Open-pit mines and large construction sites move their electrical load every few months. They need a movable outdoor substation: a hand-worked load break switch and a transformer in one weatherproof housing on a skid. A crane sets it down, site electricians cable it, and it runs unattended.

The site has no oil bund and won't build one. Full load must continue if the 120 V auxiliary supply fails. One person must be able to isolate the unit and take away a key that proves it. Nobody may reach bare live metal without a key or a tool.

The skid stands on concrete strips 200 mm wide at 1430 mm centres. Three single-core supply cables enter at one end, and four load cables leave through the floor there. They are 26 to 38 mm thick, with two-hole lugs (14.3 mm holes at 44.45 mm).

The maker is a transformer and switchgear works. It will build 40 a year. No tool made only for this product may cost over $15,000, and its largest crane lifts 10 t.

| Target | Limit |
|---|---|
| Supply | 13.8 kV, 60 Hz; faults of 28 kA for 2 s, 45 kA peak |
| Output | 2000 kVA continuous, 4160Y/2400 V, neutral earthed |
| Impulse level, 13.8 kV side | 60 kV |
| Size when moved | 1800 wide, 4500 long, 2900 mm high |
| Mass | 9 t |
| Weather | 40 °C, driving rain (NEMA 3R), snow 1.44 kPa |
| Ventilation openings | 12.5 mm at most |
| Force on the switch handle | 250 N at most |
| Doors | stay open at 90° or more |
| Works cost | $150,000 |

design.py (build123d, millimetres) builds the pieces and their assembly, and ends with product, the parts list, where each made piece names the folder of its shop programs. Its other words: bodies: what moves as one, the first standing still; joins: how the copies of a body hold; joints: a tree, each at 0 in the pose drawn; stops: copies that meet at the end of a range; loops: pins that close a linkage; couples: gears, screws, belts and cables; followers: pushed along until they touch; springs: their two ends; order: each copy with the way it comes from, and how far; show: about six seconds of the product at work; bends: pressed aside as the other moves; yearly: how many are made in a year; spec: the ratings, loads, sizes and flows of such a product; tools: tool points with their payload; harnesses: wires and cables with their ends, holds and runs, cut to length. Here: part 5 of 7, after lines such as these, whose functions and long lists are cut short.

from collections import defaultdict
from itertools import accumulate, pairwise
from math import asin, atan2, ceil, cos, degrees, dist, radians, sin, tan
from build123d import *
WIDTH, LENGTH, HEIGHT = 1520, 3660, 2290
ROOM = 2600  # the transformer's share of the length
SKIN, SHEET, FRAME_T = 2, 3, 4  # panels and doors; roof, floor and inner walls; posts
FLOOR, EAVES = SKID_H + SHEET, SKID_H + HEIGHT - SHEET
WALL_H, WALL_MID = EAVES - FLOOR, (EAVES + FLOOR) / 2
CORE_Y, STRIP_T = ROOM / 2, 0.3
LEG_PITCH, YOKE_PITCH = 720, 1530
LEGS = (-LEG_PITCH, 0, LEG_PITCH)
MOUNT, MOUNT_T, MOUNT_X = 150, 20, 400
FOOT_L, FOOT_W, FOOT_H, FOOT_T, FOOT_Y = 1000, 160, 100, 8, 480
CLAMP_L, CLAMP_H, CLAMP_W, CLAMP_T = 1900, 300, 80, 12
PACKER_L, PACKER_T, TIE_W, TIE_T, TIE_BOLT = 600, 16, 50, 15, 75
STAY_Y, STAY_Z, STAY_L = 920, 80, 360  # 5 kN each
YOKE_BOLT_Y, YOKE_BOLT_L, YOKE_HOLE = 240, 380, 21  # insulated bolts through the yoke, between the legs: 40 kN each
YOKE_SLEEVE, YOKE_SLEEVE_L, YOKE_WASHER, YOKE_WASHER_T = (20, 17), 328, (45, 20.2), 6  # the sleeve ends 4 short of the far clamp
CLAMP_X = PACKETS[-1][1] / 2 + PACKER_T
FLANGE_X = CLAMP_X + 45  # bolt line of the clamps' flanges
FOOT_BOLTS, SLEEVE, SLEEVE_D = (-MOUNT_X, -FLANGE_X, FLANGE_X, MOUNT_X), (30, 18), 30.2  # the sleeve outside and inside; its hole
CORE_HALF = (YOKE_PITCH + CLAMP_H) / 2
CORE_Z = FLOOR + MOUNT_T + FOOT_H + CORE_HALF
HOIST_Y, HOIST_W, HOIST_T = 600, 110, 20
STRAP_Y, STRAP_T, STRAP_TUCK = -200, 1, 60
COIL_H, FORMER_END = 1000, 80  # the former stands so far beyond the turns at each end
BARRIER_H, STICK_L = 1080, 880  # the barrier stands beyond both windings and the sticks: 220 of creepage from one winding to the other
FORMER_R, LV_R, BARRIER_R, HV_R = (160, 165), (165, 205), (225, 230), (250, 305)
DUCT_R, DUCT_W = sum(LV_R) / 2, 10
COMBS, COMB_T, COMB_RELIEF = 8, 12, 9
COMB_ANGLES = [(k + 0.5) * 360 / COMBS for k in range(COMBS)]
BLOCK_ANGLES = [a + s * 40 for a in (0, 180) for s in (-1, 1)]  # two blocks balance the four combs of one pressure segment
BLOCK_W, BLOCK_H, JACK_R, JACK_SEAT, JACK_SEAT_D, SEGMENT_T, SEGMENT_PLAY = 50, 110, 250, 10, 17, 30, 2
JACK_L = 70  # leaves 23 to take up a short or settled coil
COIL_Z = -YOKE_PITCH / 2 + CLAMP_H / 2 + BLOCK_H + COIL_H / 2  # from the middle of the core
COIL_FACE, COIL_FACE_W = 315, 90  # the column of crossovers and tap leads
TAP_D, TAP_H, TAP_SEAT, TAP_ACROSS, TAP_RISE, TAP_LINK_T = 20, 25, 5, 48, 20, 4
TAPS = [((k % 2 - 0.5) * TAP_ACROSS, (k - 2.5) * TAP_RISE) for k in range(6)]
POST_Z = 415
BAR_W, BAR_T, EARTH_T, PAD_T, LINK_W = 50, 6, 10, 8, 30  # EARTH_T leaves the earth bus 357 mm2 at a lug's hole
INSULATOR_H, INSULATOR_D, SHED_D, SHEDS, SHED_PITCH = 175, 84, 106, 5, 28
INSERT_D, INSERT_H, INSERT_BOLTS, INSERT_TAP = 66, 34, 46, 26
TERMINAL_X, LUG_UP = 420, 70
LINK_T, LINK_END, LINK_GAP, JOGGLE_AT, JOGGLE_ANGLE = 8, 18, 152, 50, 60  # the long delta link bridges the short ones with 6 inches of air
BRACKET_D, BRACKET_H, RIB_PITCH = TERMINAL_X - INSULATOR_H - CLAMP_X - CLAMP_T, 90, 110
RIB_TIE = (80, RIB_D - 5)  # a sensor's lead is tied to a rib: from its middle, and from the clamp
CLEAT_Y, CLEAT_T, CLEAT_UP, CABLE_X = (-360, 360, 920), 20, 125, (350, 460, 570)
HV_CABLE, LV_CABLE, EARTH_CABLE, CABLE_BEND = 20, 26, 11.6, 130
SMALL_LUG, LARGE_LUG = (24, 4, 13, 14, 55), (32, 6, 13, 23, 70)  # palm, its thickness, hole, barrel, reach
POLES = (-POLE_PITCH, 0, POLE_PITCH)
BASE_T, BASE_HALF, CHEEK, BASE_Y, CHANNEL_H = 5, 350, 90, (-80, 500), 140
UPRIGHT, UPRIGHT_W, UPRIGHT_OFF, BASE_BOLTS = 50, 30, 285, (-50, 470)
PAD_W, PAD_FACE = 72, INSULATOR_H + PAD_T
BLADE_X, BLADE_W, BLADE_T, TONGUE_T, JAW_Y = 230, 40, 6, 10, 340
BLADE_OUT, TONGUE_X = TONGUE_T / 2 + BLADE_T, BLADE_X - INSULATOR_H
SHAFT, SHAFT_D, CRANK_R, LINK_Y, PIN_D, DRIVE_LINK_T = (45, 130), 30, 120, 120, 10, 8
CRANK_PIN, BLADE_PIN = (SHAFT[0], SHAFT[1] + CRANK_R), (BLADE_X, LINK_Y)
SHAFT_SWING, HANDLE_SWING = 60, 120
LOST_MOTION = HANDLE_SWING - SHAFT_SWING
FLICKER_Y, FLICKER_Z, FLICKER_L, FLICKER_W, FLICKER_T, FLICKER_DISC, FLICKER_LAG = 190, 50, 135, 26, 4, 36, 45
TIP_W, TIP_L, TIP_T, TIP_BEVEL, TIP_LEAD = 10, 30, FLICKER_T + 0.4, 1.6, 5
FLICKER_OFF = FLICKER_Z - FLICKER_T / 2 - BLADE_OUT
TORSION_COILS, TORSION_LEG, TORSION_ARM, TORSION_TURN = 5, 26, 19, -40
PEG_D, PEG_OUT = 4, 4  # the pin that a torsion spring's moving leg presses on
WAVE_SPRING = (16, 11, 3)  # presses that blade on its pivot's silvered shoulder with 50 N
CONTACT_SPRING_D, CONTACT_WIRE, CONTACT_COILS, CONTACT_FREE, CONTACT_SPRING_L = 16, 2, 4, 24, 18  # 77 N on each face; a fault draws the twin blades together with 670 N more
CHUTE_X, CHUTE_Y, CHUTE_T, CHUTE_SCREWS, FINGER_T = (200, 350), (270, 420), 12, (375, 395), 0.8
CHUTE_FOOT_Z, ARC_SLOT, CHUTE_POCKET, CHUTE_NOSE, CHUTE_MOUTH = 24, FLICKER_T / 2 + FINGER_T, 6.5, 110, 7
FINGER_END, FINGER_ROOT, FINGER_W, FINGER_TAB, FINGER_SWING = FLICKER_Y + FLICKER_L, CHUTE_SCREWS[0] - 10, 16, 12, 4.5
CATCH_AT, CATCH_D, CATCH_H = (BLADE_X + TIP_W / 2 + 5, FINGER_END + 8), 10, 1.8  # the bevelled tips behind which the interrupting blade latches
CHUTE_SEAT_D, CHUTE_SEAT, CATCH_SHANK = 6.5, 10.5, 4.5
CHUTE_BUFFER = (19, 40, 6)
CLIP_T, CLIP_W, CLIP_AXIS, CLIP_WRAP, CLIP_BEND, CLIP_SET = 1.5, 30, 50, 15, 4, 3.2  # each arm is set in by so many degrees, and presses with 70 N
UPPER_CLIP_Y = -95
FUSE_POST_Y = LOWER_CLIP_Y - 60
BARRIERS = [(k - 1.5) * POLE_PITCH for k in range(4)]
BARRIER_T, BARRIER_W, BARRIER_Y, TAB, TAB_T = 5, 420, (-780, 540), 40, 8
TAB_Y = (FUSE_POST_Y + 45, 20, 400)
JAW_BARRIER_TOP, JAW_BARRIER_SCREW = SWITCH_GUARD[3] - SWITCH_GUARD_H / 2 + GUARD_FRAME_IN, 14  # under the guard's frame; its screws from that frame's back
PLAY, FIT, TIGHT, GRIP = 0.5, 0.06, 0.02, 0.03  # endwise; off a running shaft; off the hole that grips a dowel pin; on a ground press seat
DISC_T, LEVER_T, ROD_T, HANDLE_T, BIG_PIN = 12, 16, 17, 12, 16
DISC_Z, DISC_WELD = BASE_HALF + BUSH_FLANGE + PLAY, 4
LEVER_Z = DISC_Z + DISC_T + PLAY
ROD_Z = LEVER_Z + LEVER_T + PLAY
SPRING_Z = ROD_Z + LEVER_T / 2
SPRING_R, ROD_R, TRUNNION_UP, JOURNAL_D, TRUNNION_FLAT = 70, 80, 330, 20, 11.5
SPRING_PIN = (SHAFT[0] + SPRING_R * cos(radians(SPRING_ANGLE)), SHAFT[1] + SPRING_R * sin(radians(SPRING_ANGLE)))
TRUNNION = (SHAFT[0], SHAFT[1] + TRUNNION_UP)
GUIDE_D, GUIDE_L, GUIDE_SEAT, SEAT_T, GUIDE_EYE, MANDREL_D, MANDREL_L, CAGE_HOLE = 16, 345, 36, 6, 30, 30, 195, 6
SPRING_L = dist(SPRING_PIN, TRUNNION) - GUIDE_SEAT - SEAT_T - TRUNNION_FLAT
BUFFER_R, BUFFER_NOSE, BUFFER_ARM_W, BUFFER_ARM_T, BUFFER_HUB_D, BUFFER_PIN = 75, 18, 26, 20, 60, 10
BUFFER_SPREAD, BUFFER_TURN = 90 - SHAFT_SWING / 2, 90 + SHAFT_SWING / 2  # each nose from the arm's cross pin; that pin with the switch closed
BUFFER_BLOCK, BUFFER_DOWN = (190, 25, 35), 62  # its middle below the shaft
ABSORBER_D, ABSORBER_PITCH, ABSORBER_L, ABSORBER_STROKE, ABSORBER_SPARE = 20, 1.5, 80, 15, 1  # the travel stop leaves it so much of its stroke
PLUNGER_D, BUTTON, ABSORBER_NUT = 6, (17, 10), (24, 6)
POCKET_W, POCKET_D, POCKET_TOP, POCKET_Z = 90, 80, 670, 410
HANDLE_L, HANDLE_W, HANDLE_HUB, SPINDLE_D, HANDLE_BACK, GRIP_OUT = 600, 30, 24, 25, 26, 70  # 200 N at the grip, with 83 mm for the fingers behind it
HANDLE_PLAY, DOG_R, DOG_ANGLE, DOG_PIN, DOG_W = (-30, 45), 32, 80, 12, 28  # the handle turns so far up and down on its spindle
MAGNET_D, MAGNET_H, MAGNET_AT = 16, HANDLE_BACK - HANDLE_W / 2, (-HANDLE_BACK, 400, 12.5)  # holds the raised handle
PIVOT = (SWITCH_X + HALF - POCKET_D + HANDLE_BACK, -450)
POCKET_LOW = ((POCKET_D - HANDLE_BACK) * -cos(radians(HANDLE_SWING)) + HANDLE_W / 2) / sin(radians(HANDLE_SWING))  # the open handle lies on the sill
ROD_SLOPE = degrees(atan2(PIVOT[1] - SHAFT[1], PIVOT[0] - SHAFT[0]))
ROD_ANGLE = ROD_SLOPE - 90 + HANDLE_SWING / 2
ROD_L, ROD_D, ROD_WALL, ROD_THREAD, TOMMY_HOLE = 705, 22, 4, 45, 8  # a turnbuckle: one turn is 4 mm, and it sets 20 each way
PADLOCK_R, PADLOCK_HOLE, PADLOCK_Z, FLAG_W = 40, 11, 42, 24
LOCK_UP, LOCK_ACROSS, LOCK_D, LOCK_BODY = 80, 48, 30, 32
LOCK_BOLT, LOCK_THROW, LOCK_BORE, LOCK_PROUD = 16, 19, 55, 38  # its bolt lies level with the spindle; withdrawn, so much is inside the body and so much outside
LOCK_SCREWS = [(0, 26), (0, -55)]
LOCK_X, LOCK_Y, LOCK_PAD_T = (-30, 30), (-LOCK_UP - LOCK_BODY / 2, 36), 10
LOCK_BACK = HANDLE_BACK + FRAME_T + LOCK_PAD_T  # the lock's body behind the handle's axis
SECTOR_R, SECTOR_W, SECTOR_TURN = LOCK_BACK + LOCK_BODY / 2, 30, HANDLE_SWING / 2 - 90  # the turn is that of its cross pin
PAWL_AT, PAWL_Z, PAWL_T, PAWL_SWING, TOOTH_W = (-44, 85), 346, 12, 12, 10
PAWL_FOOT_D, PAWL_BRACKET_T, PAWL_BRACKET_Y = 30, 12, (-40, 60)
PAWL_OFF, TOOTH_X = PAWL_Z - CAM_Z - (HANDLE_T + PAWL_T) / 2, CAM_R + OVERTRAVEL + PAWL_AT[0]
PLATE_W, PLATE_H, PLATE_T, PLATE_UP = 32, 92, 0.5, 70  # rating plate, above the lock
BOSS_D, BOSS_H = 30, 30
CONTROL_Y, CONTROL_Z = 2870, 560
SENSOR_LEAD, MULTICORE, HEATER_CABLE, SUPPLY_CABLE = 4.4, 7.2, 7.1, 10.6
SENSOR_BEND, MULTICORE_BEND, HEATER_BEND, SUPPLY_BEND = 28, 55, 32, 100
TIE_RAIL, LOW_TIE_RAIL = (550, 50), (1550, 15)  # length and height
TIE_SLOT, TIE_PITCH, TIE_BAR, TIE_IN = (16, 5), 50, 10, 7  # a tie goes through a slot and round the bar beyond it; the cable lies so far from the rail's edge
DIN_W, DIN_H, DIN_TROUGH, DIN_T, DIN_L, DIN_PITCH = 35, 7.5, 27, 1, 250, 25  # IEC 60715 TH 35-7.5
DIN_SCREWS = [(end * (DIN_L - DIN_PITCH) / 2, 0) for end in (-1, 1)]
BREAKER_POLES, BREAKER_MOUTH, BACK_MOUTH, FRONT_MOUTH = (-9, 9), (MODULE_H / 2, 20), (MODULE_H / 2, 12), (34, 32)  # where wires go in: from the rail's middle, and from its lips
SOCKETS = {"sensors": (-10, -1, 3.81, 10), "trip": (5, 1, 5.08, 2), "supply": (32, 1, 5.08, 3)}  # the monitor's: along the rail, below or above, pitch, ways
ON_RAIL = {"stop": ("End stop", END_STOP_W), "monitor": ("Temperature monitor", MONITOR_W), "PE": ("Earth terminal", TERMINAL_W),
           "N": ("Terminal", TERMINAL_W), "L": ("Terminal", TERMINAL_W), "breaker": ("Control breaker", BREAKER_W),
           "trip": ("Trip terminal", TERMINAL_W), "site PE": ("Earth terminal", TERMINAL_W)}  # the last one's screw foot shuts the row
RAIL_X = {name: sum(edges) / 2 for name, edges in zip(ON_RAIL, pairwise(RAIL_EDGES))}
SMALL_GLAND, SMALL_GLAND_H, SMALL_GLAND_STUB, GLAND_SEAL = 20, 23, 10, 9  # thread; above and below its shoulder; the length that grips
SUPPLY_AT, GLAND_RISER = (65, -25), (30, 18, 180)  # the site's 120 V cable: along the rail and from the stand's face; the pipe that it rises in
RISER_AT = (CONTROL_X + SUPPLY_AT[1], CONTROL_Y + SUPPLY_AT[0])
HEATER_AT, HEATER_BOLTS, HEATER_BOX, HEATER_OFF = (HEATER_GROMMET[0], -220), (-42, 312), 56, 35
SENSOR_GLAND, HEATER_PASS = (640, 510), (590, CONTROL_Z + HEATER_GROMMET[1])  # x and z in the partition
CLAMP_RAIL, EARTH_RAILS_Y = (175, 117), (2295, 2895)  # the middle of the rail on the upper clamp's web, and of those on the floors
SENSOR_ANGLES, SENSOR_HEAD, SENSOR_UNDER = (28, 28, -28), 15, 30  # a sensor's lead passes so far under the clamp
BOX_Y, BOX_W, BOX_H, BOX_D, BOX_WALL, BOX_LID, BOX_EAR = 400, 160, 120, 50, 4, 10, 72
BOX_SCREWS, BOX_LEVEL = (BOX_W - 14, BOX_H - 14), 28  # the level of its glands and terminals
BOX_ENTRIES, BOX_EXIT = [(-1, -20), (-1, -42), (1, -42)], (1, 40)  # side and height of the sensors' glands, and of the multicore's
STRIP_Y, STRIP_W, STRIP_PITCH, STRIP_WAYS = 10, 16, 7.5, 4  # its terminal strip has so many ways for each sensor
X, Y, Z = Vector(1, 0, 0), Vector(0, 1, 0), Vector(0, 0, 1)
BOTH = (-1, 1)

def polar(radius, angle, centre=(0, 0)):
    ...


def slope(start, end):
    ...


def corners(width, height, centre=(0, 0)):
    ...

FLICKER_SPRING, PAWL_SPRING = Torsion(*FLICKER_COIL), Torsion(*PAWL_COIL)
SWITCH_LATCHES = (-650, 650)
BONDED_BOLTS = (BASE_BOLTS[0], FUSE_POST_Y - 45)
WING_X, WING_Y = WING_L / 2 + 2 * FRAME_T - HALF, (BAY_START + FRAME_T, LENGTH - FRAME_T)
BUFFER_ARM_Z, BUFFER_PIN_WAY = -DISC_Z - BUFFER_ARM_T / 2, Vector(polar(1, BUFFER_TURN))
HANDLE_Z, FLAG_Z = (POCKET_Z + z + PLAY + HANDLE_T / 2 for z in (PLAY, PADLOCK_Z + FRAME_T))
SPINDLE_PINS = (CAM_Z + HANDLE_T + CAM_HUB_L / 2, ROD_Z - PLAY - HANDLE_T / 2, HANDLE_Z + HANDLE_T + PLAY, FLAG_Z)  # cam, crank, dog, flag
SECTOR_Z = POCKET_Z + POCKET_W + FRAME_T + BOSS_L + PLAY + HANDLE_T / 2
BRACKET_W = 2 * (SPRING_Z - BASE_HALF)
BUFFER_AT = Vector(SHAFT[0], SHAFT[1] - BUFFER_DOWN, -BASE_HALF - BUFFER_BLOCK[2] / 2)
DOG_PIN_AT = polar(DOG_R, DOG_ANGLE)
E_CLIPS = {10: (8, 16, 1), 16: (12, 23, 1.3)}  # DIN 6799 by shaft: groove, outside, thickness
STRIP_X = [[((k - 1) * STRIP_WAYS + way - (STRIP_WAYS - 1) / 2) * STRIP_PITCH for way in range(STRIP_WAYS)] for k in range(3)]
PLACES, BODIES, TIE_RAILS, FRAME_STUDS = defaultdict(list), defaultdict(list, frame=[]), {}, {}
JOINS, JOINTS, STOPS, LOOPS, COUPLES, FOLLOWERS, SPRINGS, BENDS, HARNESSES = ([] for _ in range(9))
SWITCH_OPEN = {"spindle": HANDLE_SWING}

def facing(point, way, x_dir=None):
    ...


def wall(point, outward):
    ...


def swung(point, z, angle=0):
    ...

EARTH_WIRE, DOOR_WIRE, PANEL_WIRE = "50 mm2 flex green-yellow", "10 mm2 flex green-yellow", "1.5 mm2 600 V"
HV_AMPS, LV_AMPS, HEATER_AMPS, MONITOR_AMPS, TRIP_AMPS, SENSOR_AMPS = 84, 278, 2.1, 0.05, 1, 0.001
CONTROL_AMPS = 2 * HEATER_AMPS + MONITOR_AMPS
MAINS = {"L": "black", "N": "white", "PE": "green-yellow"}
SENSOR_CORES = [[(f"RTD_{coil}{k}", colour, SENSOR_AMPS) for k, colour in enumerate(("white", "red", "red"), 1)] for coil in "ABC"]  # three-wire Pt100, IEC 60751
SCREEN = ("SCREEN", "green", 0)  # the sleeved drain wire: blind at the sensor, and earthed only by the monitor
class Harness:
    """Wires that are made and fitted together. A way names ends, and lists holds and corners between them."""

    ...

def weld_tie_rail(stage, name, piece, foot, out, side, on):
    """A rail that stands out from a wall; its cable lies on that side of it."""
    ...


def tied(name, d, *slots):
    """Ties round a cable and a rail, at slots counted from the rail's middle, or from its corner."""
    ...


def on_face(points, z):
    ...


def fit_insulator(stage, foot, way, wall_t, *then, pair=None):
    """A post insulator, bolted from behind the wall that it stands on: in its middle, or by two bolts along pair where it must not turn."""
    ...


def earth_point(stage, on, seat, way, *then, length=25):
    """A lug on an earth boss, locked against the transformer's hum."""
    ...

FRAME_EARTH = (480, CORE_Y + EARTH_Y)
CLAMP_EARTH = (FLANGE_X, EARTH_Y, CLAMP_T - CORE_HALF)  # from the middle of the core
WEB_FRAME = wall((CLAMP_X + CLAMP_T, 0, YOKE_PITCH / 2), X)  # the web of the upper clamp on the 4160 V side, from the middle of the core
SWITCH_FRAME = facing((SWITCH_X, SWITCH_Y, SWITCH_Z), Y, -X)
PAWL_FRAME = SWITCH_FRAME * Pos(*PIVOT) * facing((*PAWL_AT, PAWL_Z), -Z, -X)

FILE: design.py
def weld_pocket(main):
    stage = main.aside("handle pocket", SWITCH_FRAME * swung(PIVOT, POCKET_Z))
    pocket = stage.put("Handle pocket")
    stage.put("Padlock plate", (0, 0, PADLOCK_Z), X * 90, weld=pocket)
    stage.put("Lock pad", facing((-LOCK_BACK, LOCK_UP, LOCK_ACROSS), X, -Z), X * -30, weld=pocket)
    stage.put("Lock bolt guide", (0, 0, POCKET_W + FRAME_T), Z * 30, weld=pocket)
    for end, y in zip(BOTH, (-POCKET_LOW, POCKET_TOP)):
        stage.put("Pocket end", facing((POCKET_D / 2 - HANDLE_BACK - FRAME_T, y, POCKET_W / 2), Y * end, X), Y * end * 20, weld=pocket)
        stage.put("Spindle bearing", facing((0, 0, POCKET_W / 2 + end * (POCKET_W / 2 + FRAME_T)), Z * end), Z * end * 20, solder=pocket)  # torch brazed
    main.add(stage, X * 150)
    JOINS.append([pocket, "Front frame-1", "weld"])
    main.put("Pawl bracket", PAWL_FRAME, X * 130, weld=["Front frame-1", pocket])
    for piece, end, y, others in zip(("Inner barrier wing", "Outer barrier wing"), BOTH, WING_Y, ([], [pocket])):
        main.put(piece, (WING_X, y, JAW_BARRIER_TOP - SHEET), X * 120, Y * -end * 100, Z * 1000, weld=["Front frame-1", *others])


def wind_coil(core, phase, leg, sensor_angle):
    """One phase's windings with their terminals. Gives the coil and its inner winding."""
    # Everything is wound on the former from the inside out and bonded by baked varnish; leads, posts and studs are torch brazed
    coil = core.aside(f"coil {phase}", Pos(0, leg, COIL_Z))
    lv = coil.put("LV winding")
    for end in BOTH:
        coil.put("LV lead", Location((0, 0, -COIL_Z), (90 - 90 * end, 0, 0)), Z * end * 80, solder=lv)
    coil.put("LV former", (0, 0, -COIL_H / 2 - FORMER_END), Z * (COIL_H + FORMER_END + 20), glue=lv)
    sticks = coil.put_all("Duct stick", [Rot(0, 0, a) * Pos((LV_R[1] + BARRIER_R[0] - 0.1) / 2, 0, -STICK_L / 2) for a in COMB_ANGLES], Z * (COIL_H + 20), glue=lv)
    barrier = coil.put("Barrier cylinder", (0, 0, -BARRIER_H / 2 - COIL_Z), "wound", glue=sticks)
    combs = [coil.at(Rot(0, 0, a)).put("Winding comb", wall((BARRIER_R[1], 0, 0), -Y), X * 30, glue=barrier) for a in COMB_ANGLES]
    hv = coil.put("HV winding", Location(), "wound", glue=combs)
    for end in BOTH:
        for turn, pressed in ((0, combs[:COMBS // 2]), (180, combs[COMBS // 2:])):
            coil.put("Pressure segment", swung((0, 0), end * (COIL_H + SEGMENT_T) / 2, turn), Z * end * 400, glue=pressed)
    coil.put_all("Coil post", [facing((-COIL_FACE, 0, end * POST_Z - COIL_Z), -X) for end in BOTH], X * -30, solder=hv)
    taps = coil.at(wall((-COIL_FACE, 0, 0), -X))
    taps.put_all("Tap stud", on_face(TAPS, -TAP_SEAT), Z * 30, solder=hv)
    taps.put("Tap link", swung(TAPS[2], TAP_H, slope(*TAPS[2:4])), Z * 30)
    taps.fasten("Contact bolt M8x20", Z, on_face(TAPS[2:4], TAP_H + TAP_LINK_T))
    coil.put("Winding sensor", (*polar(DUCT_R, sensor_angle), COIL_H / 2), Z * 170, glue=lv)  # only its sleeve is bonded, and the probe draws out
    return coil, lv


def clamp_yoke(core, end):
    """The two clamps of the lower (-1) or upper (1) yoke, with their insulators, bolts and stays."""
    level = end * YOKE_PITCH / 2
    for side in BOTH:
        piece = "Upper clamp" if end > 0 else "Lower clamp"
        stage = core.aside(f"{piece.lower()} {'LV' if side > 0 else 'HV'} side", swung((side * CLAMP_X, 0), level, 90 - 90 * side))
        clamp = stage.put(piece)
        if end > 0 and side > 0:
            weld_tie_rail(stage, "clamp", "Low tie rail", (CLAMP_T, *CLAMP_RAIL), X, -Z, clamp)
        stage.put_all("Insulator bracket", [wall((CLAMP_T, leg, 0), X) for leg in LEGS], X * 100, weld=clamp)
        tabs = [(FLANGE_X - CLAMP_X, k * LEG_PITCH / 2 + side * BARRIER_T / 2, -end * (CLAMP_H + TAB) / 2) for k in BOTH]
        stage.put_all("Barrier tab", [wall(tab, Y * side) for tab in tabs], Z * -end * 30, weld=clamp)
        if end > 0:
            stage.put_all("Hoist eye", [wall((0, k * HOIST_Y, CLAMP_H / 2), X) for k in BOTH], Z * 30, weld=clamp)
        elif side > 0:
            stage.put("Earth boss", Vector(CLAMP_EARTH) - (CLAMP_X, 0, level), Z * 30, weld=clamp)
        stage.put_all("Yoke packer", [facing((0, k * LEG_PITCH / 2, 0), -X, Y * -k) for k in BOTH], X * -30, glue=clamp)
        for leg in LEGS:
            fit_insulator(stage, (CLAMP_T + BRACKET_D, leg, 0), X, BAR_T, Z * 70, X * 120)
        core.add(stage, Z * 400 if end > 0 else X * side * 400)
        if end < 0:
            for leg in LEGS:
                tie = core.aside(f"tie plate {len(PLACES['Tie plate']) + 1}", wall((side * CLAMP_X, leg, 0), X * -side))
                tie.put("Tie liner", (0, 0, TIE_T), Z * 20, glue=tie.put("Tie plate"))
                core.add(tie, Z * 300)
        ties = [(side * (CLAMP_X + CLAMP_T), leg, level + k * TIE_BOLT) for leg in LEGS for k in BOTH]
        core.fasten("Bolt M16x25", X * side, ties, X * side * 110, Y * 150, X * side * 300)
    if end > 0:
        core.put("Core earth strap", (0, STRAP_Y, CORE_HALF), Z * (STRAP_TUCK + 30))
        core.fasten("Bolt M8x16", Z, [(FLANGE_X, STRAP_Y, CORE_HALF + STRAP_T)])
    web = CLAMP_X + CLAMP_T
    for side in BOTH:
        seat = core.at(facing((side * web, side * YOKE_BOLT_Y, level), X * side))
        bush = seat.aside(f"yoke bush {len(PLACES['Yoke sleeve']) + 1}")
        bush.put("Yoke washer", Location(), Z * 20, glue=bush.put("Yoke sleeve", (0, 0, YOKE_WASHER_T - YOKE_SLEEVE_L)))
        seat.add(bush, Z * YOKE_BOLT_L)
        seat.fasten(f"Yoke bolt M16x{YOKE_BOLT_L}", Z, [(0, 0, YOKE_WASHER_T)])
        seat.fasten("Nut M16", -Z, [(0, 0, -2 * web)], Z * -80)
    stays = corners(2 * STAY_Y, 2 * STAY_Z, (0, level))
    core.put_all("Clamp stay", [facing((web, y, z), X) for y, z in stays], X * (STAY_L + 80))
    core.put_all("Nut M20", [facing((-web, y, z), -X) for y, z in stays], X * -80)


def between_flanges(core, piece, out, points, z):
    """Bolts or nuts that come in through the open sides of the clamps."""
    for side in BOTH:
        core.fasten(piece, out, [(x, y, z) for x, y in points if x * side > 0], X * side * 400)


def build_transformer(main):
    """Gives the lead ends of the three 13.8 kV lines, those of the neutral and the three 4160 V lines, and that of the star point's earth lead."""
    core = main.aside("core and coils", Pos(0, CORE_Y, CORE_Z))
    for foot, end in zip(core.put_all("Foot", [(0, end * FOOT_Y, -CORE_HALF - FOOT_H / 2) for end in BOTH]), BOTH):
        core.put_all("Foot sleeve", [(x, end * FOOT_Y, -CORE_HALF - FOOT_H) for x in FOOT_BOLTS], Z * (FOOT_H + 10), weld=foot)
        core.put("Core pad", (0, end * FOOT_Y, -CORE_HALF), Z * 30, glue=foot)
    yoke = core.put("Yoke", Location((0, 0, -YOKE_PITCH / 2), (180, 0, 0)), Z * 50)
    # The strips of legs and yokes are interleaved in step laps, clamped and varnished
    legs = core.put_all("Outer leg", [swung((0, end * LEG_PITCH), 0, 90 - 90 * end) for end in BOTH], Z * 300, glue=yoke)
    legs.append(core.put("Centre leg", Location(), Z * 300, glue=yoke))
    clamp_yoke(core, -1)
    feet = corners(2 * FLANGE_X, 2 * FOOT_Y)
    core.fasten("Bolt M16x130", -Z, on_face(feet, -CORE_HALF - FOOT_H))
    between_flanges(core, "Nut M16", Z, feet, CLAMP_T - CORE_HALF)

    shelf = (YOKE_PITCH - CLAMP_H) / 2  # the clamps' inner flanges
    for phase, leg, sensor_angle in zip("ABC", LEGS, SENSOR_ANGLES):
        seats = [(polar(JACK_R, a, (0, leg)), a) for a in BLOCK_ANGLES]
        lower = core.put_all("Coil block", [swung(seat, BLOCK_H - shelf, a) * Rot(180, 0, 0) for seat, a in seats], Z * 50)
        coil, lv = wind_coil(core, phase, leg, sensor_angle)
        core.add(coil, Z * 1900)
        JOINS.extend([name, lv, "glue"] for name in lower)  # the blocks are bedded in varnish, and the jack bolts clamp them
        core.put_all("Coil block", [swung(seat, COIL_Z + COIL_H / 2, a) for seat, a in seats], Z * 450, glue=lv)
    core.put_all("Coil barrier", [wall((0, (k * LEG_PITCH + BARRIER_T) / 2, 0), -Y) for k in BOTH], Z * 1300)
    core.put("Yoke", (0, 0, YOKE_PITCH / 2), Z * 300, glue=legs)
    clamp_yoke(core, 1)
    core.fasten("Bolt M8x16", -Y, [(x, (k * LEG_PITCH - BARRIER_T) / 2, z) for k in BOTH for x, z in corners(2 * FLANGE_X, 2 * shelf - TAB)])
    jacks = [polar(JACK_R, a, (0, leg)) for leg in LEGS for a in BLOCK_ANGLES]
    between_flanges(core, "Bolt M16x20", -Z, jacks, -shelf - CLAMP_T)
    between_flanges(core, "Nut M16", Z, jacks, shelf + CLAMP_T)
    between_flanges(core, f"Bolt M16x{JACK_L}", Z, jacks, COIL_Z + COIL_H / 2 + BLOCK_H - JACK_SEAT + JACK_L)

    # Delta: the top of each coil goes to the bottom of the next.
    hv, lug_level = core.at(wall((-TERMINAL_X, 0, 0), -X)), YOKE_PITCH / 2 + LUG_UP
    tops, bottoms = ([(-leg, end * POST_Z) for leg in LEGS] for end in (1, -1))
    posts = [(leg, end * YOKE_PITCH / 2) for leg in LEGS for end in BOTH]
    hv.put_all("Delta link", [swung(top, -LINK_T, slope(top, bottom)) for top, bottom in zip(tops, bottoms[1:])], Z * 30)
    hv.put("Long delta link", swung(tops[2], -LINK_T, slope(tops[2], bottoms[0])), Z * 200)
    risers = hv.put_all("HV riser", [swung(top, 0, 90) for top in tops] + [swung(bottom, 0, -90) for bottom in bottoms], Z * 30)
    hv.connect(25, Z, on_face(posts, BAR_T))
    hv.connect(35, Z, on_face(tops + bottoms, BAR_T))
    hv_ends = [hv.lug("Small lug", riser, (-leg, lug_level, BAR_T), Z, Y) for riser, leg in zip(risers, LEGS)]
    hv.connect(35, Z, [(leg, lug_level, BAR_T + SMALL_LUG[1]) for leg in LEGS], BAR_T + SMALL_LUG[1])

    # Star: the lower leads meet on the neutral bar, which is earthed solidly.
    lv = core.at(wall((TERMINAL_X, 0, 0), X))
    lv.connect(25, Z, on_face(posts, BAR_T))
    neutral = lv.put("Neutral bar", (-LEG_PITCH, -lug_level, BAR_T), Z * 30)
    lv.connect(35, Z, [(leg, -lug_level, 2 * BAR_T) for leg in LEGS[:2]], 2 * BAR_T)
    star = lv.lug("Small lug", neutral, (LEG_PITCH, -lug_level, 2 * BAR_T), Z, -Y)
    lv.connect(40, Z, [(LEG_PITCH, -lug_level, 2 * BAR_T + SMALL_LUG[1])], 2 * BAR_T + SMALL_LUG[1])
    lv_ends = [lv.lug("Large lug", neutral, (LEG_PITCH + LUG_UP, -lug_level, 2 * BAR_T), Z, X)]
    lv_ends += [lv.lug("Large lug", f"LV lead-{2 * k}", (leg, lug_level, BAR_T), Z, Y) for k, leg in enumerate(LEGS, 1)]
    grip = BAR_T + LARGE_LUG[1]
    lv.connect(35, Z, [(LEG_PITCH + LUG_UP, -lug_level, BAR_T + grip)] + [(leg, lug_level, grip) for leg in LEGS], grip)

    bond = earth_point(core, f"Earth boss-{len(PLACES['Earth boss'])}", Vector(CLAMP_EARTH) + Z * BOSS_H, X, Z * 20, X * 500)
    core.put_all("Cable cleat", [wall((0, y, CORE_HALF), -Y) for y in CLEAT_Y], Z * 50)
    for side in BOTH:
        core.fasten("Bolt M10x35", -Z, [(side * FLANGE_X, y, CORE_HALF - CLAMP_T) for y in CLEAT_Y], X * side * 500)
    wire_sensors(core.at(WEB_FRAME))

    main.put_all("Vibration pad", [(k * MOUNT_X, CORE_Y + end * FOOT_Y, FLOOR) for end in BOTH for k in (-1, 0, 1)], Z * 50, glue="Room floor-1")
    main.add(core, Z * (WALL_H + 50))
    for side in BOTH:  # shipping bolts, slackened on site
        main.fasten("Bolt M16x140", Z, [(side * MOUNT_X, CORE_Y + end * FOOT_Y, FLOOR + MOUNT_T + FOOT_H) for end in BOTH], Z * 150, X * side * 250, Z * WALL_H)
    floor = earth_point(main, "Earth boss-1", (*FRAME_EARTH, FLOOR + BOSS_H), -X)
    lead, x = Harness("Clamp earth lead", main.last(), clamp=bond, floor=floor), (FLANGE_X + FRAME_EARTH[0]) / 2
    lead.lay(4 * EARTH_CABLE, "clamp", *((x, *end["at"][1:]) for end in (bond, floor)), "floor")  # its two bends let the core move on its pads
    lead.wires.append(["PE", "clamp.1", "floor.1", EARTH_WIRE])
    return hv_ends, lv_ends, star


def clip_pin(stage, point, z, shaft, way=X):
    """The E-clip in a pin's groove at z."""
    stage.put(f"E-clip {E_CLIPS[shaft][0]}", facing((*point, z), Z, -way), way * 20)


def press_contact(stage, point):
    """A sprung pin presses the two blades onto a tongue."""
    seat = (*point, -BLADE_OUT - CONTACT_SPRING_L)
    stage.put("Contact spring", seat, X * 30)
    stage.put("Contact pin", seat, Z * -50)
    clip_pin(stage, point, BLADE_OUT, PIN_D)


def fit_fuse_clip(stage, y, z, away):
    clip = stage.put("Fuse clip", facing((PAD_FACE, y, z), Y, X), X * 30)
    stage.fasten("Contact bolt M10x25", X, [(PAD_FACE + CLIP_T, y, z)], away * 40)
    stage.put("Contact nut M10", facing((INSULATOR_H, y, z), -X), X * -13.5, away * 40)
    return clip


def fit_torsion_spring(stage, piece, spring, base, base_t, arm_z, pin):
    """A spring on the pivot under an arm, and the stop pin that holds its fixed leg. Gives the pin, the spring and its two tips."""
    coil = stage.at(swung((0, 0), arm_z - spring.height - PLAY, TORSION_TURN))
    tips = [coil.point((spring.radius, end * TORSION_LEG, z)) for end, z in zip(BOTH, spring.ends)]
    return stage.put(pin, (*spring.stop, -base_t), Z * 60, press=base), coil.put(piece, Location(), Z * 35), tips


def fit_chute_contact(chute, name, out, blade_tip):
    """One of the two sprung strips whose tips hold the interrupting blade back."""
    root, catch, middle = Vector(BLADE_X, FINGER_ROOT), Vector(*CATCH_AT), out * (FLICKER_T + FINGER_T) / 2
    contact = chute.aside(name)
    strip = contact.put("Chute contact", middle + (BLADE_X, FINGER_END))
    tip = contact.at(body=name).put("Chute tip", facing(catch + out * FLICKER_T / 2, -out), out * -10, solder=strip)  # silver brazed
    chute.add(contact, out * 10, X * 30)
    spring = chute.put("Chute spring", facing(catch + out * ARC_SLOT, out), out * 10, X * 30)
    chute.joint(name, "frame", root + middle, out.cross(Y), range=[0, FINGER_SWING], flexes=strip)
    FOLLOWERS.append({"joint": name, "between": [tip, blade_tip], "toward": -1})
    SPRINGS.append({"copy": spring, "from": [name, chute.point(catch + out * ARC_SLOT)], "to": ["frame", chute.point(catch + out * CHUTE_SEAT)]})
    BENDS.append([strip, blade_tip])


def build_pole(switch, phase, offset):
    pole = switch.at(Pos(0, 0, offset))
    for y, piece in ((0, "Hinge terminal"), (JAW_Y, "Break terminal")):
        fit_insulator(pole, (0, y, 0), X, BASE_T, pair=Z)
        pole.put(piece, (INSULATOR_H, y, 0), X * 30)
        pole.fasten("Bolt M10x25", X, [(PAD_FACE, y, side * INSERT_BOLTS / 2) for side in BOTH])
    fit_fuse_clip(pole, UPPER_CLIP_Y, 0, -Y)

    blades = pole.aside(f"blades {phase}", body=f"blade {phase}")
    hub, jaw = (BLADE_X, FLICKER_Y), (BLADE_X, JAW_Y)
    blades.put("Main blade", (BLADE_X, 0, -BLADE_OUT))
    blades.put("Blade spacer", (*hub, -TONGUE_T / 2), Z * 20)
    blades.put("Jaw spacer", (*jaw, -TONGUE_T / 2), Z * 20)
    blades.put("Main blade", (BLADE_X, 0, TONGUE_T / 2), Z * 20)
    press_contact(blades, jaw)
    pivot = blades.at(swung(hub, 0))
    stud = pivot.put("Flicker hub", (0, 0, BLADE_OUT), Z * 20)
    blades.fasten("Bolt M10x35", -Z, [(*hub, -BLADE_OUT)])
    stop, spring, tips = fit_torsion_spring(pivot.at(Pos(0, 0, BLADE_OUT)), "Flicker spring", FLICKER_SPRING, stud, BLADE_T, FLICKER_OFF, "Pin 10x50")
    flicker = pivot.aside(f"flicker blade {phase}", Pos(0, 0, FLICKER_Z), body=f"flicker {phase}")
    arm = flicker.put("Flicker blade")
    tip = flicker.put("Arcing tip", (0, FLICKER_L, 0), Y * 10, solder=arm)  # silver brazed
    flicker.put("Pin 4x12", (*FLICKER_SPRING.peg, FLICKER_T / 2 - 12), Z * -10, press=arm)
    pivot.add(flicker, Z * 20)
    pivot.put("Wave spring", (0, 0, FLICKER_Z + FLICKER_T / 2), Z * 20)
    clip_pin(pivot, (0, 0), FLICKER_Z + FLICKER_T / 2 + WAVE_SPRING[2], PIN_D)
    push_rod = blades.at(body=f"link {phase}").put("Drive link", swung(CRANK_PIN, -DRIVE_LINK_T / 2, slope(CRANK_PIN, BLADE_PIN)), X * -60)
    blades.at(body="shaft").put("Pole crank", (*SHAFT, 0), X * -60)
    pins = []
    for point, stage in ((BLADE_PIN, blades), (CRANK_PIN, blades.at(body="shaft"))):
        pins.append(stage.put("Link pin", (*point, -BLADE_OUT), Z * -35))
        clip_pin(stage, point, BLADE_OUT + 0.2, PIN_D)
    pole.add(blades, X * 280)
    press_contact(pole.at(body=blades.body), (BLADE_X, 0))

    chute = pole.aside(f"arc chute {phase}", Pos(0, 0, FLICKER_Z))
    chute.put("Chute bracket", (PAD_FACE, sum(CHUTE_SCREWS) / 2, 0))
    for side, name in zip(BOTH, ("inner", "outer")):
        fit_chute_contact(chute, f"{name} contact {phase}", Z * side, tip)
    chute.put_all("Contact rivet", [(BLADE_X, y, ARC_SLOT) for y in CHUTE_SCREWS], Z * 20)
    half = chute.put("Inner chute half", (CHUTE_X[0], CHUTE_Y[0], 0), Z * -40)
    chute.put("Chute buffer", (CHUTE_X[0] + CHUTE_BUFFER[0] / 2, FINGER_END + TIP_L / 2, -CHUTE_BUFFER[2] / 2), Z * 20, glue=half)
    chute.put("Outer chute half", (CHUTE_X[0], CHUTE_Y[0], 0), Z * 20, glue=half)  # epoxy seals the seam
    screws = [(BLADE_X + FINGER_W, y) for y in CHUTE_SCREWS] + [(CHUTE_X[1] - 20, CHUTE_Y[1] - 6.5)]
    chute.fasten("Screw M5x30", Z, on_face(screws, CHUTE_T))
    chute.fasten("Nut M5", -Z, on_face(screws, -CHUTE_T))
    pole.add(chute, Y * 120)
    pole.fasten("Bolt M6x10", X, [(PAD_FACE + FLICKER_T, y, CHUTE_FOOT_Z) for y in CHUTE_SCREWS])

    pole.joint(blades.body, "frame", (BLADE_X, 0, 0), -Z)
    pole.joint(f"link {phase}", "shaft", (*CRANK_PIN, 0), -Z)
    # The interrupting blade lags only while the chute's tips hold it on opening; its spring then brings it back to the stop pin
    pole.joint(flicker.body, blades.body, (*hub, FLICKER_Z), Z, range=[0, FLICKER_LAG], after=SWITCH_OPEN)
    LOOPS.append({"between": [f"link {phase}", blades.body], "at": pole.point((*BLADE_PIN, 0)), "axis": pole.way(Z)})
    # No gears: crank, link and blade are a pinned parallelogram, so the link keeps its direction and the blade turns with the shaft
    COUPLES.append({"follows": f"link {phase}", "drive": "shaft", "ratio": -1, "between": [push_rod, pins[0]]})
    COUPLES.append({"follows": blades.body, "drive": "shaft", "ratio": 1, "between": [pins[0], push_rod]})
    STOPS.extend({"joint": flicker.body, "at": at, "between": [arm, stop]} for at in (0, FLICKER_LAG))
    SPRINGS.append({"copy": spring, "from": [blades.body, tips[0]], "to": [flicker.body, tips[1]]})


def cross_pins(stage, piece, centre, stations, shaft, *then):
    length = float(piece.rpartition("x")[2])
    stage.put_all(piece, [facing((centre[0] - length / 2, centre[1], z), X) for z in stations], X * (length + 25), *then, press=shaft)


def fit_buffers(switch, shaft):
    """Two shock absorbers take the spring's energy over the shaft's last 11 degrees; each is set by its thread."""
    hub = switch.at(swung(SHAFT, BUFFER_ARM_Z, BUFFER_TURN), body="shaft")
    arm = hub.put("Buffer arm", Location(), Z * -40)
    cross_pins(hub, "Pin 10x60", (0, 0), [0], shaft)
    mouth = BUFFER_DOWN - BUFFER_NOSE - BUTTON[1] - ABSORBER_SPARE
    for side, name, out, first in zip(BOTH, ("closing buffer", "opening buffer"), (ABSORBER_SPARE, ABSORBER_STROKE), (SWITCH_OPEN, {})):
        seat = switch.at(Pos(BUFFER_AT) * facing((side * BUFFER_R, mouth, 0), Y, X))
        seat.put("Shock absorber", Location(), Z * -ABSORBER_L)
        plunger = seat.at(body=name).along_with("Shock absorber plunger", (0, 0, out))
        seat.put("Shock absorber nut", facing((0, 0, -mouth - BUFFER_BLOCK[1] / 2), -Z, X), Z * -50)
        seat.joint(name, "frame", (0, 0, 0), Z, "slide", range=[-out, ABSORBER_STROKE - out], after=first)
        FOLLOWERS.append({"joint": name, "between": [plunger, arm], "toward": 1})

def build_mechanism(switch):
    """The spindle turns the lever 120 degrees, of which the last 60 take the shaft along; the greased jaws drag with 31 N m.
    Opening, the lever flies 15 degrees from dead centre, and strikes the shaft with 7 J and 50 N m.
    Closing, the spring throws the blades through their last 45 degrees, and holds them home with 87 N m."""
    weldment = switch.aside("shaft", body="shaft")
    shaft = weldment.put("Switch shaft", (*SHAFT, 0))
    disc = weldment.put("Drive disc", (*SHAFT, DISC_Z), Z * 60, weld=shaft)
    switch.add(weldment, Z * 800)
    lever = switch.aside("spring lever", body="lever")
    arm = lever.put("Spring lever", (*SHAFT, LEVER_Z))
    lever.put("Lever bush", (*SHAFT, LEVER_Z), Z * 30, press=arm)
    lever.put("Rod pin", (*polar(ROD_R, ROD_ANGLE, SHAFT), ROD_Z - PLAY), Z * 30, press=arm)
    pin = lever.put("Spring pin", (*SPRING_PIN, LEVER_Z), Z * -50, press=arm)
    switch.add(lever, Z * 50)
    switch.at(body="shaft").put("Shaft collar", (*SHAFT, SPRING_Z), Z * 40)
    cross_pins(switch.at(body="shaft"), "Pin 8x50", SHAFT, POLES, shaft, Z * -70, X * 400)
    cross_pins(switch.at(body="shaft"), "Pin 8x50", SHAFT, [SPRING_Z], shaft, X * 400)
    fit_buffers(switch, shaft)

    line = Vector(*TRUNNION) - Vector(*SPRING_PIN)
    strut = switch.aside("spring strut", facing((*SPRING_PIN, SPRING_Z), line, line.cross(Z)), body="guide")
    strut.put("Spring guide")
    spring = strut.at(body="frame").put("Main spring", (0, 0, GUIDE_SEAT), Z * 320)
    strut.at(body="trunnion").put("Trunnion", (0, 0, line.length), Z * 60)
    switch.add(strut, Z * 70)
    switch.steps[-1]["turn"] = {"at": strut.point((0, 0, 0)), "axis": switch.way(-Z), "angle": 20}
    clip_pin(switch.at(body="lever"), SPRING_PIN, ROD_Z + LEVER_T + 0.2, BIG_PIN, -X)
    for side in BOTH:
        end = switch.at(facing((*TRUNNION, SPRING_Z + side * (BRACKET_W / 2 - BASE_T - PLAY)), Z * side, X), body="trunnion")
        end.put("Trunnion journal", Location(), Z * 20)
        end.fasten("Bolt M12x20", Z, [(0, 0, BASE_T + 2 * PLAY)], Z * 10, X * 400)

    switch.joint("lever", "frame", (*SHAFT, LEVER_Z), -Z)
    FOLLOWERS.insert(0, {"joint": "shaft", "between": [disc, pin], "pushed": True})
    switch.joint("trunnion", "frame", (*TRUNNION, SPRING_Z), -Z)
    strut.joint("guide", "trunnion", (0, 0, line.length), Z, "slide")
    LOOPS.append({"between": ["guide", "lever"], "at": strut.point((0, 0, 0)), "axis": switch.way(Z)})
    SPRINGS.append({"copy": spring, "from": ["guide", strut.point((0, 0, GUIDE_SEAT))], "to": ["trunnion", strut.point((0, 0, GUIDE_SEAT + SPRING_L))]})


def build_switch(main):
    switch = main.aside("load break switch", SWITCH_FRAME)
    frame = switch.put("Switch frame")
    switch.put("Spring bracket", (0, TRUNNION[1], SPRING_Z), Z * 30, weld=frame)
    switch.put("Buffer block", BUFFER_AT, Z * -30, weld=frame)
    switch.put_all("Barrier tab", [(TAB / 2, y, z + BARRIER_T / 2) for y in TAB_Y[1:] for z in BARRIERS], X * 100, weld=frame)
    stop = switch.put("Travel stop", (*polar(SPRING_R, -90, SHAFT), BASE_HALF - BASE_T), Z * -25, X * 60, weld=frame)
    for side in BOTH:
        switch.put("Shaft bush", facing((*SHAFT, side * BASE_HALF), Z * side), Z * side * 30, press=frame)
    switch.joint("shaft", "frame", (*SHAFT, 0), -Z, range=[0, SHAFT_SWING])
    STOPS.extend({"joint": "shaft", "at": at, "between": ["Drive disc-1", stop]} for at in (0, SHAFT_SWING))
    for phase, offset in zip("ABC", POLES):
        build_pole(switch, phase, offset)
    build_mechanism(switch)

    bay = main.at(SWITCH_FRAME)
    base = bay.aside("fuse base", Pos(0, FUSE_POST_Y))
    base.put_all("Barrier tab", [(TAB / 2, TAB_Y[0] - FUSE_POST_Y, z + BARRIER_T / 2) for z in BARRIERS], X * 50, weld=base.put("Fuse channel"))
    for offset in POLES:
        fit_insulator(base, (0, 0, offset), X, BASE_T, pair=Z)
    bay.add(base, X * 40, Y * 1700)
    bay.add(switch, X * 80, Y * 1100)
    bay.fasten("Bolt M10x16", X, [(0, y, -UPRIGHT_OFF) for y in BONDED_BOLTS] + [(0, BASE_BOLTS[1], side * UPRIGHT_OFF) for side in BOTH])


def fit_handle(main):
    """The handle takes up its play, charges the spring, and can push stuck blades out of their jaws; the spring runs ahead of it within that play."""
    bay, pivot = main.at(SWITCH_FRAME), main.at(SWITCH_FRAME * swung(PIVOT, 0), body="spindle")
    cam_z, crank_z, dog_z, flag_z = SPINDLE_PINS
    pocket, handle = pivot.at(Pos(0, 0, POCKET_Z), body="frame"), pivot.at(Pos(0, 0, HANDLE_Z), body="handle")
    lock = pocket.at(facing((-LOCK_BACK, LOCK_UP, LOCK_ACROSS), X, -Z))
    lock.put("Key lock", Location(), Z * -60)
    lock.at(body="key bolt").along_with("Key lock bolt", facing((LOCK_X[0] + LOCK_BORE, -LOCK_UP, -LOCK_BODY / 2), -X))
    lock.fasten("Bolt M6x40", -Z, on_face(LOCK_SCREWS, -LOCK_BODY))
    lock.put("Rating plate", (0, PLATE_UP, LOCK_PAD_T + FRAME_T), Z * 90, glue="Handle pocket-1")
    pocket.put("Handle catch", facing(MAGNET_AT, X), X * 90)
    pocket.fasten("Screw M5x8", -X, [Vector(MAGNET_AT) - X * FRAME_T])
    bar = handle.put("Handle", Location(), X * 130)
    handle.put("Handle grip", (GRIP_OUT, HANDLE_L, HANDLE_T / 2), Z * 11.5, X * 80)
    pin = handle.put("Pin 12x24", (*DOG_PIN_AT, -HANDLE_T / 2), Z * 14, X * 80, press=bar)
    dog = pivot.put("Drive dog", (0, 0, dog_z), Z * 14, X * 90)
    pivot.put("Position flag", (0, 0, flag_z), X * 90)
    spindle = pivot.put("Handle spindle", Location(), Z * -240, X * -150, Y * 1500)
    ends = [polar(ROD_R, ROD_ANGLE, centre) for centre in (SHAFT, PIVOT)]
    along, span = Vector(polar(1, ROD_SLOPE)), dist(SHAFT, PIVOT)
    pipe = bay.aside("operating rod", facing(Vector(*ends[0], ROD_Z + ROD_T / 2) + along * span / 2, along, Z.cross(along)), body="rod")
    pipe.put("Operating rod")
    for end, nut, eye in zip(BOTH, ("Thin nut M16", "Left-hand thin nut M16"), ("Eye bolt", "Left-hand eye bolt")):
        pipe.put(nut, facing(Z * end * ROD_L / 2, Z * end, X), Z * end * 20)
        pipe.put(eye, facing(Z * end * span / 2, Z * end, X), Z * end * 60)
    bay.add(pipe, Z * 400)
    bay.steps[-1]["turn"] = {"at": bay.point((*ends[0], ROD_Z)), "axis": bay.way(-Z), "angle": 8}
    crank = pivot.aside("handle crank")
    crank.put("Rod pin", (*polar(ROD_R, ROD_ANGLE), ROD_Z - PLAY), Z * 30, press=crank.put("Handle crank", (0, 0, crank_z)))
    pivot.add(crank, Z * -95, X * 200)
    pivot.put("Interlock cam", (0, 0, cam_z), Z * -50, X * 200)
    pivot.put_all("Pin 6x45", [facing((-22.5, 0, z), X) for z in (cam_z, crank_z)], X * -70, press=spindle)
    cross_pins(pivot, "Pin 6x45", (0, 0), [dog_z, flag_z], spindle)
    sector = pivot.at(swung((0, 0), SECTOR_Z, SECTOR_TURN))
    sector.put("Lock sector", Location(), Z * 30, X * -250)
    sector.put("Pin 6x45", facing((-22.5, 0, 0), X), X * -100, press=spindle)
    for end, body in zip(ends, ("lever", "spindle")):
        clip_pin(bay.at(body=body), end, ROD_Z + ROD_T + 0.2, BIG_PIN, -Y)

    lock.joint("key bolt", "frame", (0, -LOCK_UP, -LOCK_BODY / 2), -X, "slide", range=[0, LOCK_THROW], after=SWITCH_OPEN)
    # A hand holds the spindle only on its way: at each end the main spring, past dead centre, holds it against the travel stop
    pivot.joint("spindle", "frame", (0, 0, dog_z), -Z, range=[0, HANDLE_SWING], holds_by="hand")
    # Raised, the handle is held by its magnet; lowered, it lies on the pocket's sill
    handle.joint("handle", "spindle", (0, 0, 0), -Z, range=list(HANDLE_PLAY), after={"spindle": LOST_MOTION}, holds_by="hand")
    STOPS.extend({"joint": "handle", "at": at, "between": [pin, dog]} for at in HANDLE_PLAY)
    bay.joint("rod", "spindle", (*ends[1], ROD_Z), -Z)
    LOOPS.append({"between": ["rod", "lever"], "at": bay.point((*ends[0], ROD_Z + ROD_T / 2)), "axis": bay.way(Z)})


def fit_pawl(main):
    stage = main.at(PAWL_FRAME)
    stage.put("Pawl stud", Location(), Z * 20)
    stage.fasten("Bolt M8x20", -Z, [(0, 0, -PAWL_BRACKET_T)], X * 40, Y * 150)
    _, spring, tips = fit_torsion_spring(stage, "Pawl spring", PAWL_SPRING, "Pawl bracket-1", PAWL_BRACKET_T, PAWL_OFF, "Pin 8x24")
    arm = stage.aside("door pawl", Pos(0, 0, PAWL_OFF), body="pawl")
    pawl = arm.put("Door pawl")
    arm.put("Pin 4x12", (*PAWL_SPRING.peg, -PEG_OUT), Z * -10, press=pawl)
    stage.add(arm, Z * 20)
    clip_pin(stage, (0, 0), PAWL_OFF + PAWL_T + 0.2, PIN_D)
    door_open = SWITCH_OPEN | {f"switch door latch {k + 1}": 90 for k in range(len(SWITCH_LATCHES))} | {"switch door": 90}
    stage.joint("pawl", "frame", (0, 0, PAWL_OFF + PAWL_T / 2), -Z, range=[0, PAWL_SWING], after=door_open)
    FOLLOWERS.append({"joint": "pawl", "between": [pawl, "Door keeper-1"], "toward": 1})
    SPRINGS.append({"copy": spring, "from": ["frame", tips[0]], "to": ["pawl", tips[1]]})


def box_entry(box, side, y):
    """A gland of the sensor box, and the end of the jacket behind it."""
    return [box.hold((side * (BOX_W / 2 + out), y, BOX_LEVEL), X * -side, by=by) for out, by in ((SMALL_GLAND_H - GLAND_SEAL / 2, "Sensor box-1"), (-SMALL_GLAND_STUB - 4, "strip"))]


def box_terminals(box, ways, edge):
    """Ferrules in some ways of the sensor box's strip, from below (-1) or above (1)."""
    return box.end("Sensor box-1", "ferrule", (sum(ways) / len(ways), STRIP_Y + edge * STRIP_W / 2, BOX_LEVEL), Y * edge, X, pitch=STRIP_PITCH)


def wire_sensors(web):
    """Each sensor's lead goes round the upper clamp's flange, up a rib and to a box on the web; that of the farthest coil follows the clamp's rail."""
    box = web.at(Pos(BOX_Y, 0))
    box.put("Sensor box", Location(), Z * 100)
    box.fasten("Bolt M6x12", Z, [(0, end * BOX_EAR, SHEET) for end in BOTH])
    head, under, outside = COIL_Z + COIL_H / 2 + SENSOR_HEAD - YOKE_PITCH / 2, -CLAMP_H / 2 - SENSOR_UNDER, CLAMP_W
    (down, out), rail, first_bracket = RIB_TIE, CLAMP_RAIL[1] - SENSOR_LEAD / 2, len(PLACES["Insulator bracket"]) - 2
    for k, (leg, angle, (side, level), ways) in enumerate(zip(LEGS, SENSOR_ANGLES, BOX_ENTRIES, STRIP_X)):
        (z, x), rib = polar(DUCT_R, angle, (-CLAMP_X - CLAMP_T, leg)), leg - side * (RIB_PITCH + BAR_T + SENSOR_LEAD) / 2
        (gland, jacket), cores = box_entry(box, side, level), [*SENSOR_CORES[k], SCREEN]
        lead = Harness(f"Sensor lead {'ABC'[k]}", box.last(), sensor=web.end(f"Winding sensor-{k + 1}", "lead", (x, head, z), Y), jacket=jacket, box=box_terminals(box, ways, -1))
        way = [*map(web.point, ((x, under, z), (x, under, outside), (x, -CLAMP_H / 2 + CLAMP_T, outside), (rib, -down - 15, out))),
               web.hold((rib, -down, out), Y, tie=f"Insulator bracket-{first_bracket + k}")]
        if k:
            way.append(web.point((rib, level, out)))
        else:
            drop = BOX_Y - BOX_W / 2 - SMALL_GLAND_H - SENSOR_BEND
            way += [web.point((rib, rail, out)), *tied("clamp", SENSOR_LEAD, *range(-14, 2, 3)), web.point((drop, rail, LOW_TIE_RAIL[1] - TIE_IN)), web.point((drop, level, BOX_LEVEL))]
        lead.lay(SENSOR_BEND, "sensor", *way, gland, "jacket")
        lead.dress("jacket", box.point((sum(ways) / len(ways), level, BOX_LEVEL)), "box")
        lead.cable("3x0.34 screened white PTFE cable", SENSOR_LEAD, "sensor", "jacket", cores)
        lead.wires += [[net, f"jacket.{pin}", f"box.{pin}", f"0.34 mm2 PTFE {colour}", amps] for pin, (net, colour, amps) in enumerate(cores, 1)]


def fit_grommet(stage, face, inward):
    """A grommet, pushed into a sheet from the face on which its larger lip lies."""
    stage.put("Grommet", facing(face, inward), inward * -20)


def fit_cable_entries(main):
    """From the transformer room into the control box: the heater cable's grommet and the multicore's gland. Gives their holds."""
    sensor, heater = (main.at(wall((x, ROOM, z), -Y)) for x, z in (SENSOR_GLAND, HEATER_PASS))
    holds = [seat.hold((0, 0, SMALL_GLAND_H - GLAND_SEAL / 2), Z, by=seat.put(piece, Location(), Z * 120, X * 300))
             for seat, piece in ((heater, "Sealing grommet"), (sensor, "Sensor gland"))]
    sensor.fasten("Control gland nut", -Z, [(0, 0, -SHEET)], X * 40, Z * -170, X * 250)
    return holds


def fit_heater(stage, bolt_way, heater_way=()):
    """Gives the end at which its cable leaves it."""
    heater = stage.put("Heater", Location(), Z * 30, *heater_way)
    stage.fasten("Bolt M6x12", Z, [(x, 0, SKIN) for x in HEATER_BOLTS], *bolt_way)
    return stage.end(heater, "lead", (0, -HEATER_BOX / 2 - SMALL_GLAND_H, HEATER_OFF), -Y)


class ControlRail:
    """The 120 V devices on their rail, and the places where wires enter them from below (-1) or above (1)."""

    def __init__(self, panel):
        bench = panel.aside("control rail")
        rail = bench.put("DIN rail")
        self.panel = panel
        self.copies = {name: bench.put(piece, (RAIL_X[name], 0, DIN_H), X * ((DIN_L + width) / 2 - RAIL_X[name] + 10), clamp=rail) for name, (piece, width) in ON_RAIL.items()}
        panel.add(bench, Z * 200)
        panel.fasten("Screw M5x8", Z, on_face(DIN_SCREWS, DIN_T))

    def clamp(self, device, edge, mouth, x=0, by="ferrule", **more):
        return self.panel.end(self.copies[device], by, (RAIL_X[device] + x, edge * mouth[0], DIN_H + mouth[1]), Y * edge, **more)

    def pole(self, k, edge):
        return self.clamp("breaker", edge, BREAKER_MOUTH, BREAKER_POLES[k])

    def plug(self, socket):
        x, edge, pitch, ways = SOCKETS[socket]
        return self.clamp("monitor", edge, BACK_MOUTH, x, f"pluggable {pitch} {ways}", row=X)


def cross_over(harness, start, end, level, slack=0):
    """Dresses a wire from one upright end in the control box to another, by a level run so far above the rail's middle; slack is folded into that run."""
    a, b = (Vector(*harness.ends[name]["at"][:2], CONTROL_Z + level) for name in (start, end))
    fold = [(a + b) / 2, (a + b) / 2 - Z * slack / 2] if slack else []
    harness.dress(start, a, *fold, b - Z * slack / 2, end)


def wire_rail(rail):
    """Above the devices: from the breaker to the distribution terminals, from these to the monitor, and from its contact to the trip terminal."""
    feeds = {"L": (rail.pole(0, 1), 62), "N": (rail.pole(1, 1), 70), "PE": (rail.clamp("site PE", 1, FRONT_MOUTH), 78)}
    for net, (feed, level) in feeds.items():
        link = Harness(f"Rail link {net}", rail.panel.last(), feed=feed, terminal=rail.clamp(net, 1, FRONT_MOUTH))
        cross_over(link, "feed", "terminal", level)
        link.wires.append([net, "feed.1", "terminal.1", f"{PANEL_WIRE} {MAINS[net]}", CONTROL_AMPS * (net != "PE")])
    supply = Harness("Monitor supply", rail.panel.last(), monitor=rail.plug("supply"), **{net: rail.clamp(net, 1, BACK_MOUTH) for net in MAINS})
    for pin, ((net, colour), level) in enumerate(zip(MAINS.items(), (90, 84, 78)), 1):
        cross_over(supply, "monitor", net, level)
        supply.wires.append([net, f"{net}.1", f"monitor.{pin}", f"{PANEL_WIRE} {colour}", MONITOR_AMPS * (net != "PE")])
    trip = Harness("Trip wires", rail.panel.last(), monitor=rail.plug("trip"), TRIP1=rail.clamp("trip", 1, BACK_MOUTH), TRIP2=rail.clamp("trip", 1, FRONT_MOUTH))
    for pin, level in enumerate((106, 100), 1):  # orange, because the site feeds them and the control breaker doesn't switch them off
        cross_over(trip, "monitor", f"TRIP{pin}", level)
        trip.wires.append([f"TRIP{pin}", f"monitor.{pin}", f"TRIP{pin}.1", f"{PANEL_WIRE} orange", TRIP_AMPS])


def wire_supply(main, rail, gland):
    """The site's cable comes along the ground under the skid and up the riser, to the breaker and the terminals beside it."""
    cores = {"L_SITE": ("black", CONTROL_AMPS, rail.pole(0, -1), -66), "N_SITE": ("white", CONTROL_AMPS, rail.pole(1, -1), -66),
             "PE": (MAINS["PE"], 0, rail.clamp("site PE", -1, FRONT_MOUTH), -74), "TRIP1": ("orange", TRIP_AMPS, rail.clamp("trip", -1, BACK_MOUTH), -62),
             "TRIP2": ("red", TRIP_AMPS, rail.clamp("trip", -1, FRONT_MOUTH), -69)}
    (x, y), ground, top = RISER_AT, SUPPLY_CABLE / 2, FLOOR + GLAND_RISER[2] + SMALL_GLAND_H
    cable = Harness("Site control cable", main.last(), site={"by": "open", "at": [x, LENGTH, ground], "out": main.way(-Y)},
                    jacket=main.hold((x, y, top + 6), Z, by="strip"), **{net: core[2] for net, core in cores.items()})
    cable.lay(SUPPLY_BEND, "site", (x, y, ground), main.hold((x, y, top - GLAND_SEAL / 2), Z, by=gland), "jacket")
    cable.cable("5x2.5 600 V black rubber cable", SUPPLY_CABLE, "site", "jacket", [(net, *core[:2]) for net, core in cores.items()])
    for pin, (net, (colour, amps, _, level)) in enumerate(cores.items(), 1):
        cross_over(cable, "jacket", net, level)
        cable.wires.append([net, f"jacket.{pin}", f"{net}.1", f"2.5 mm2 {colour}", amps])
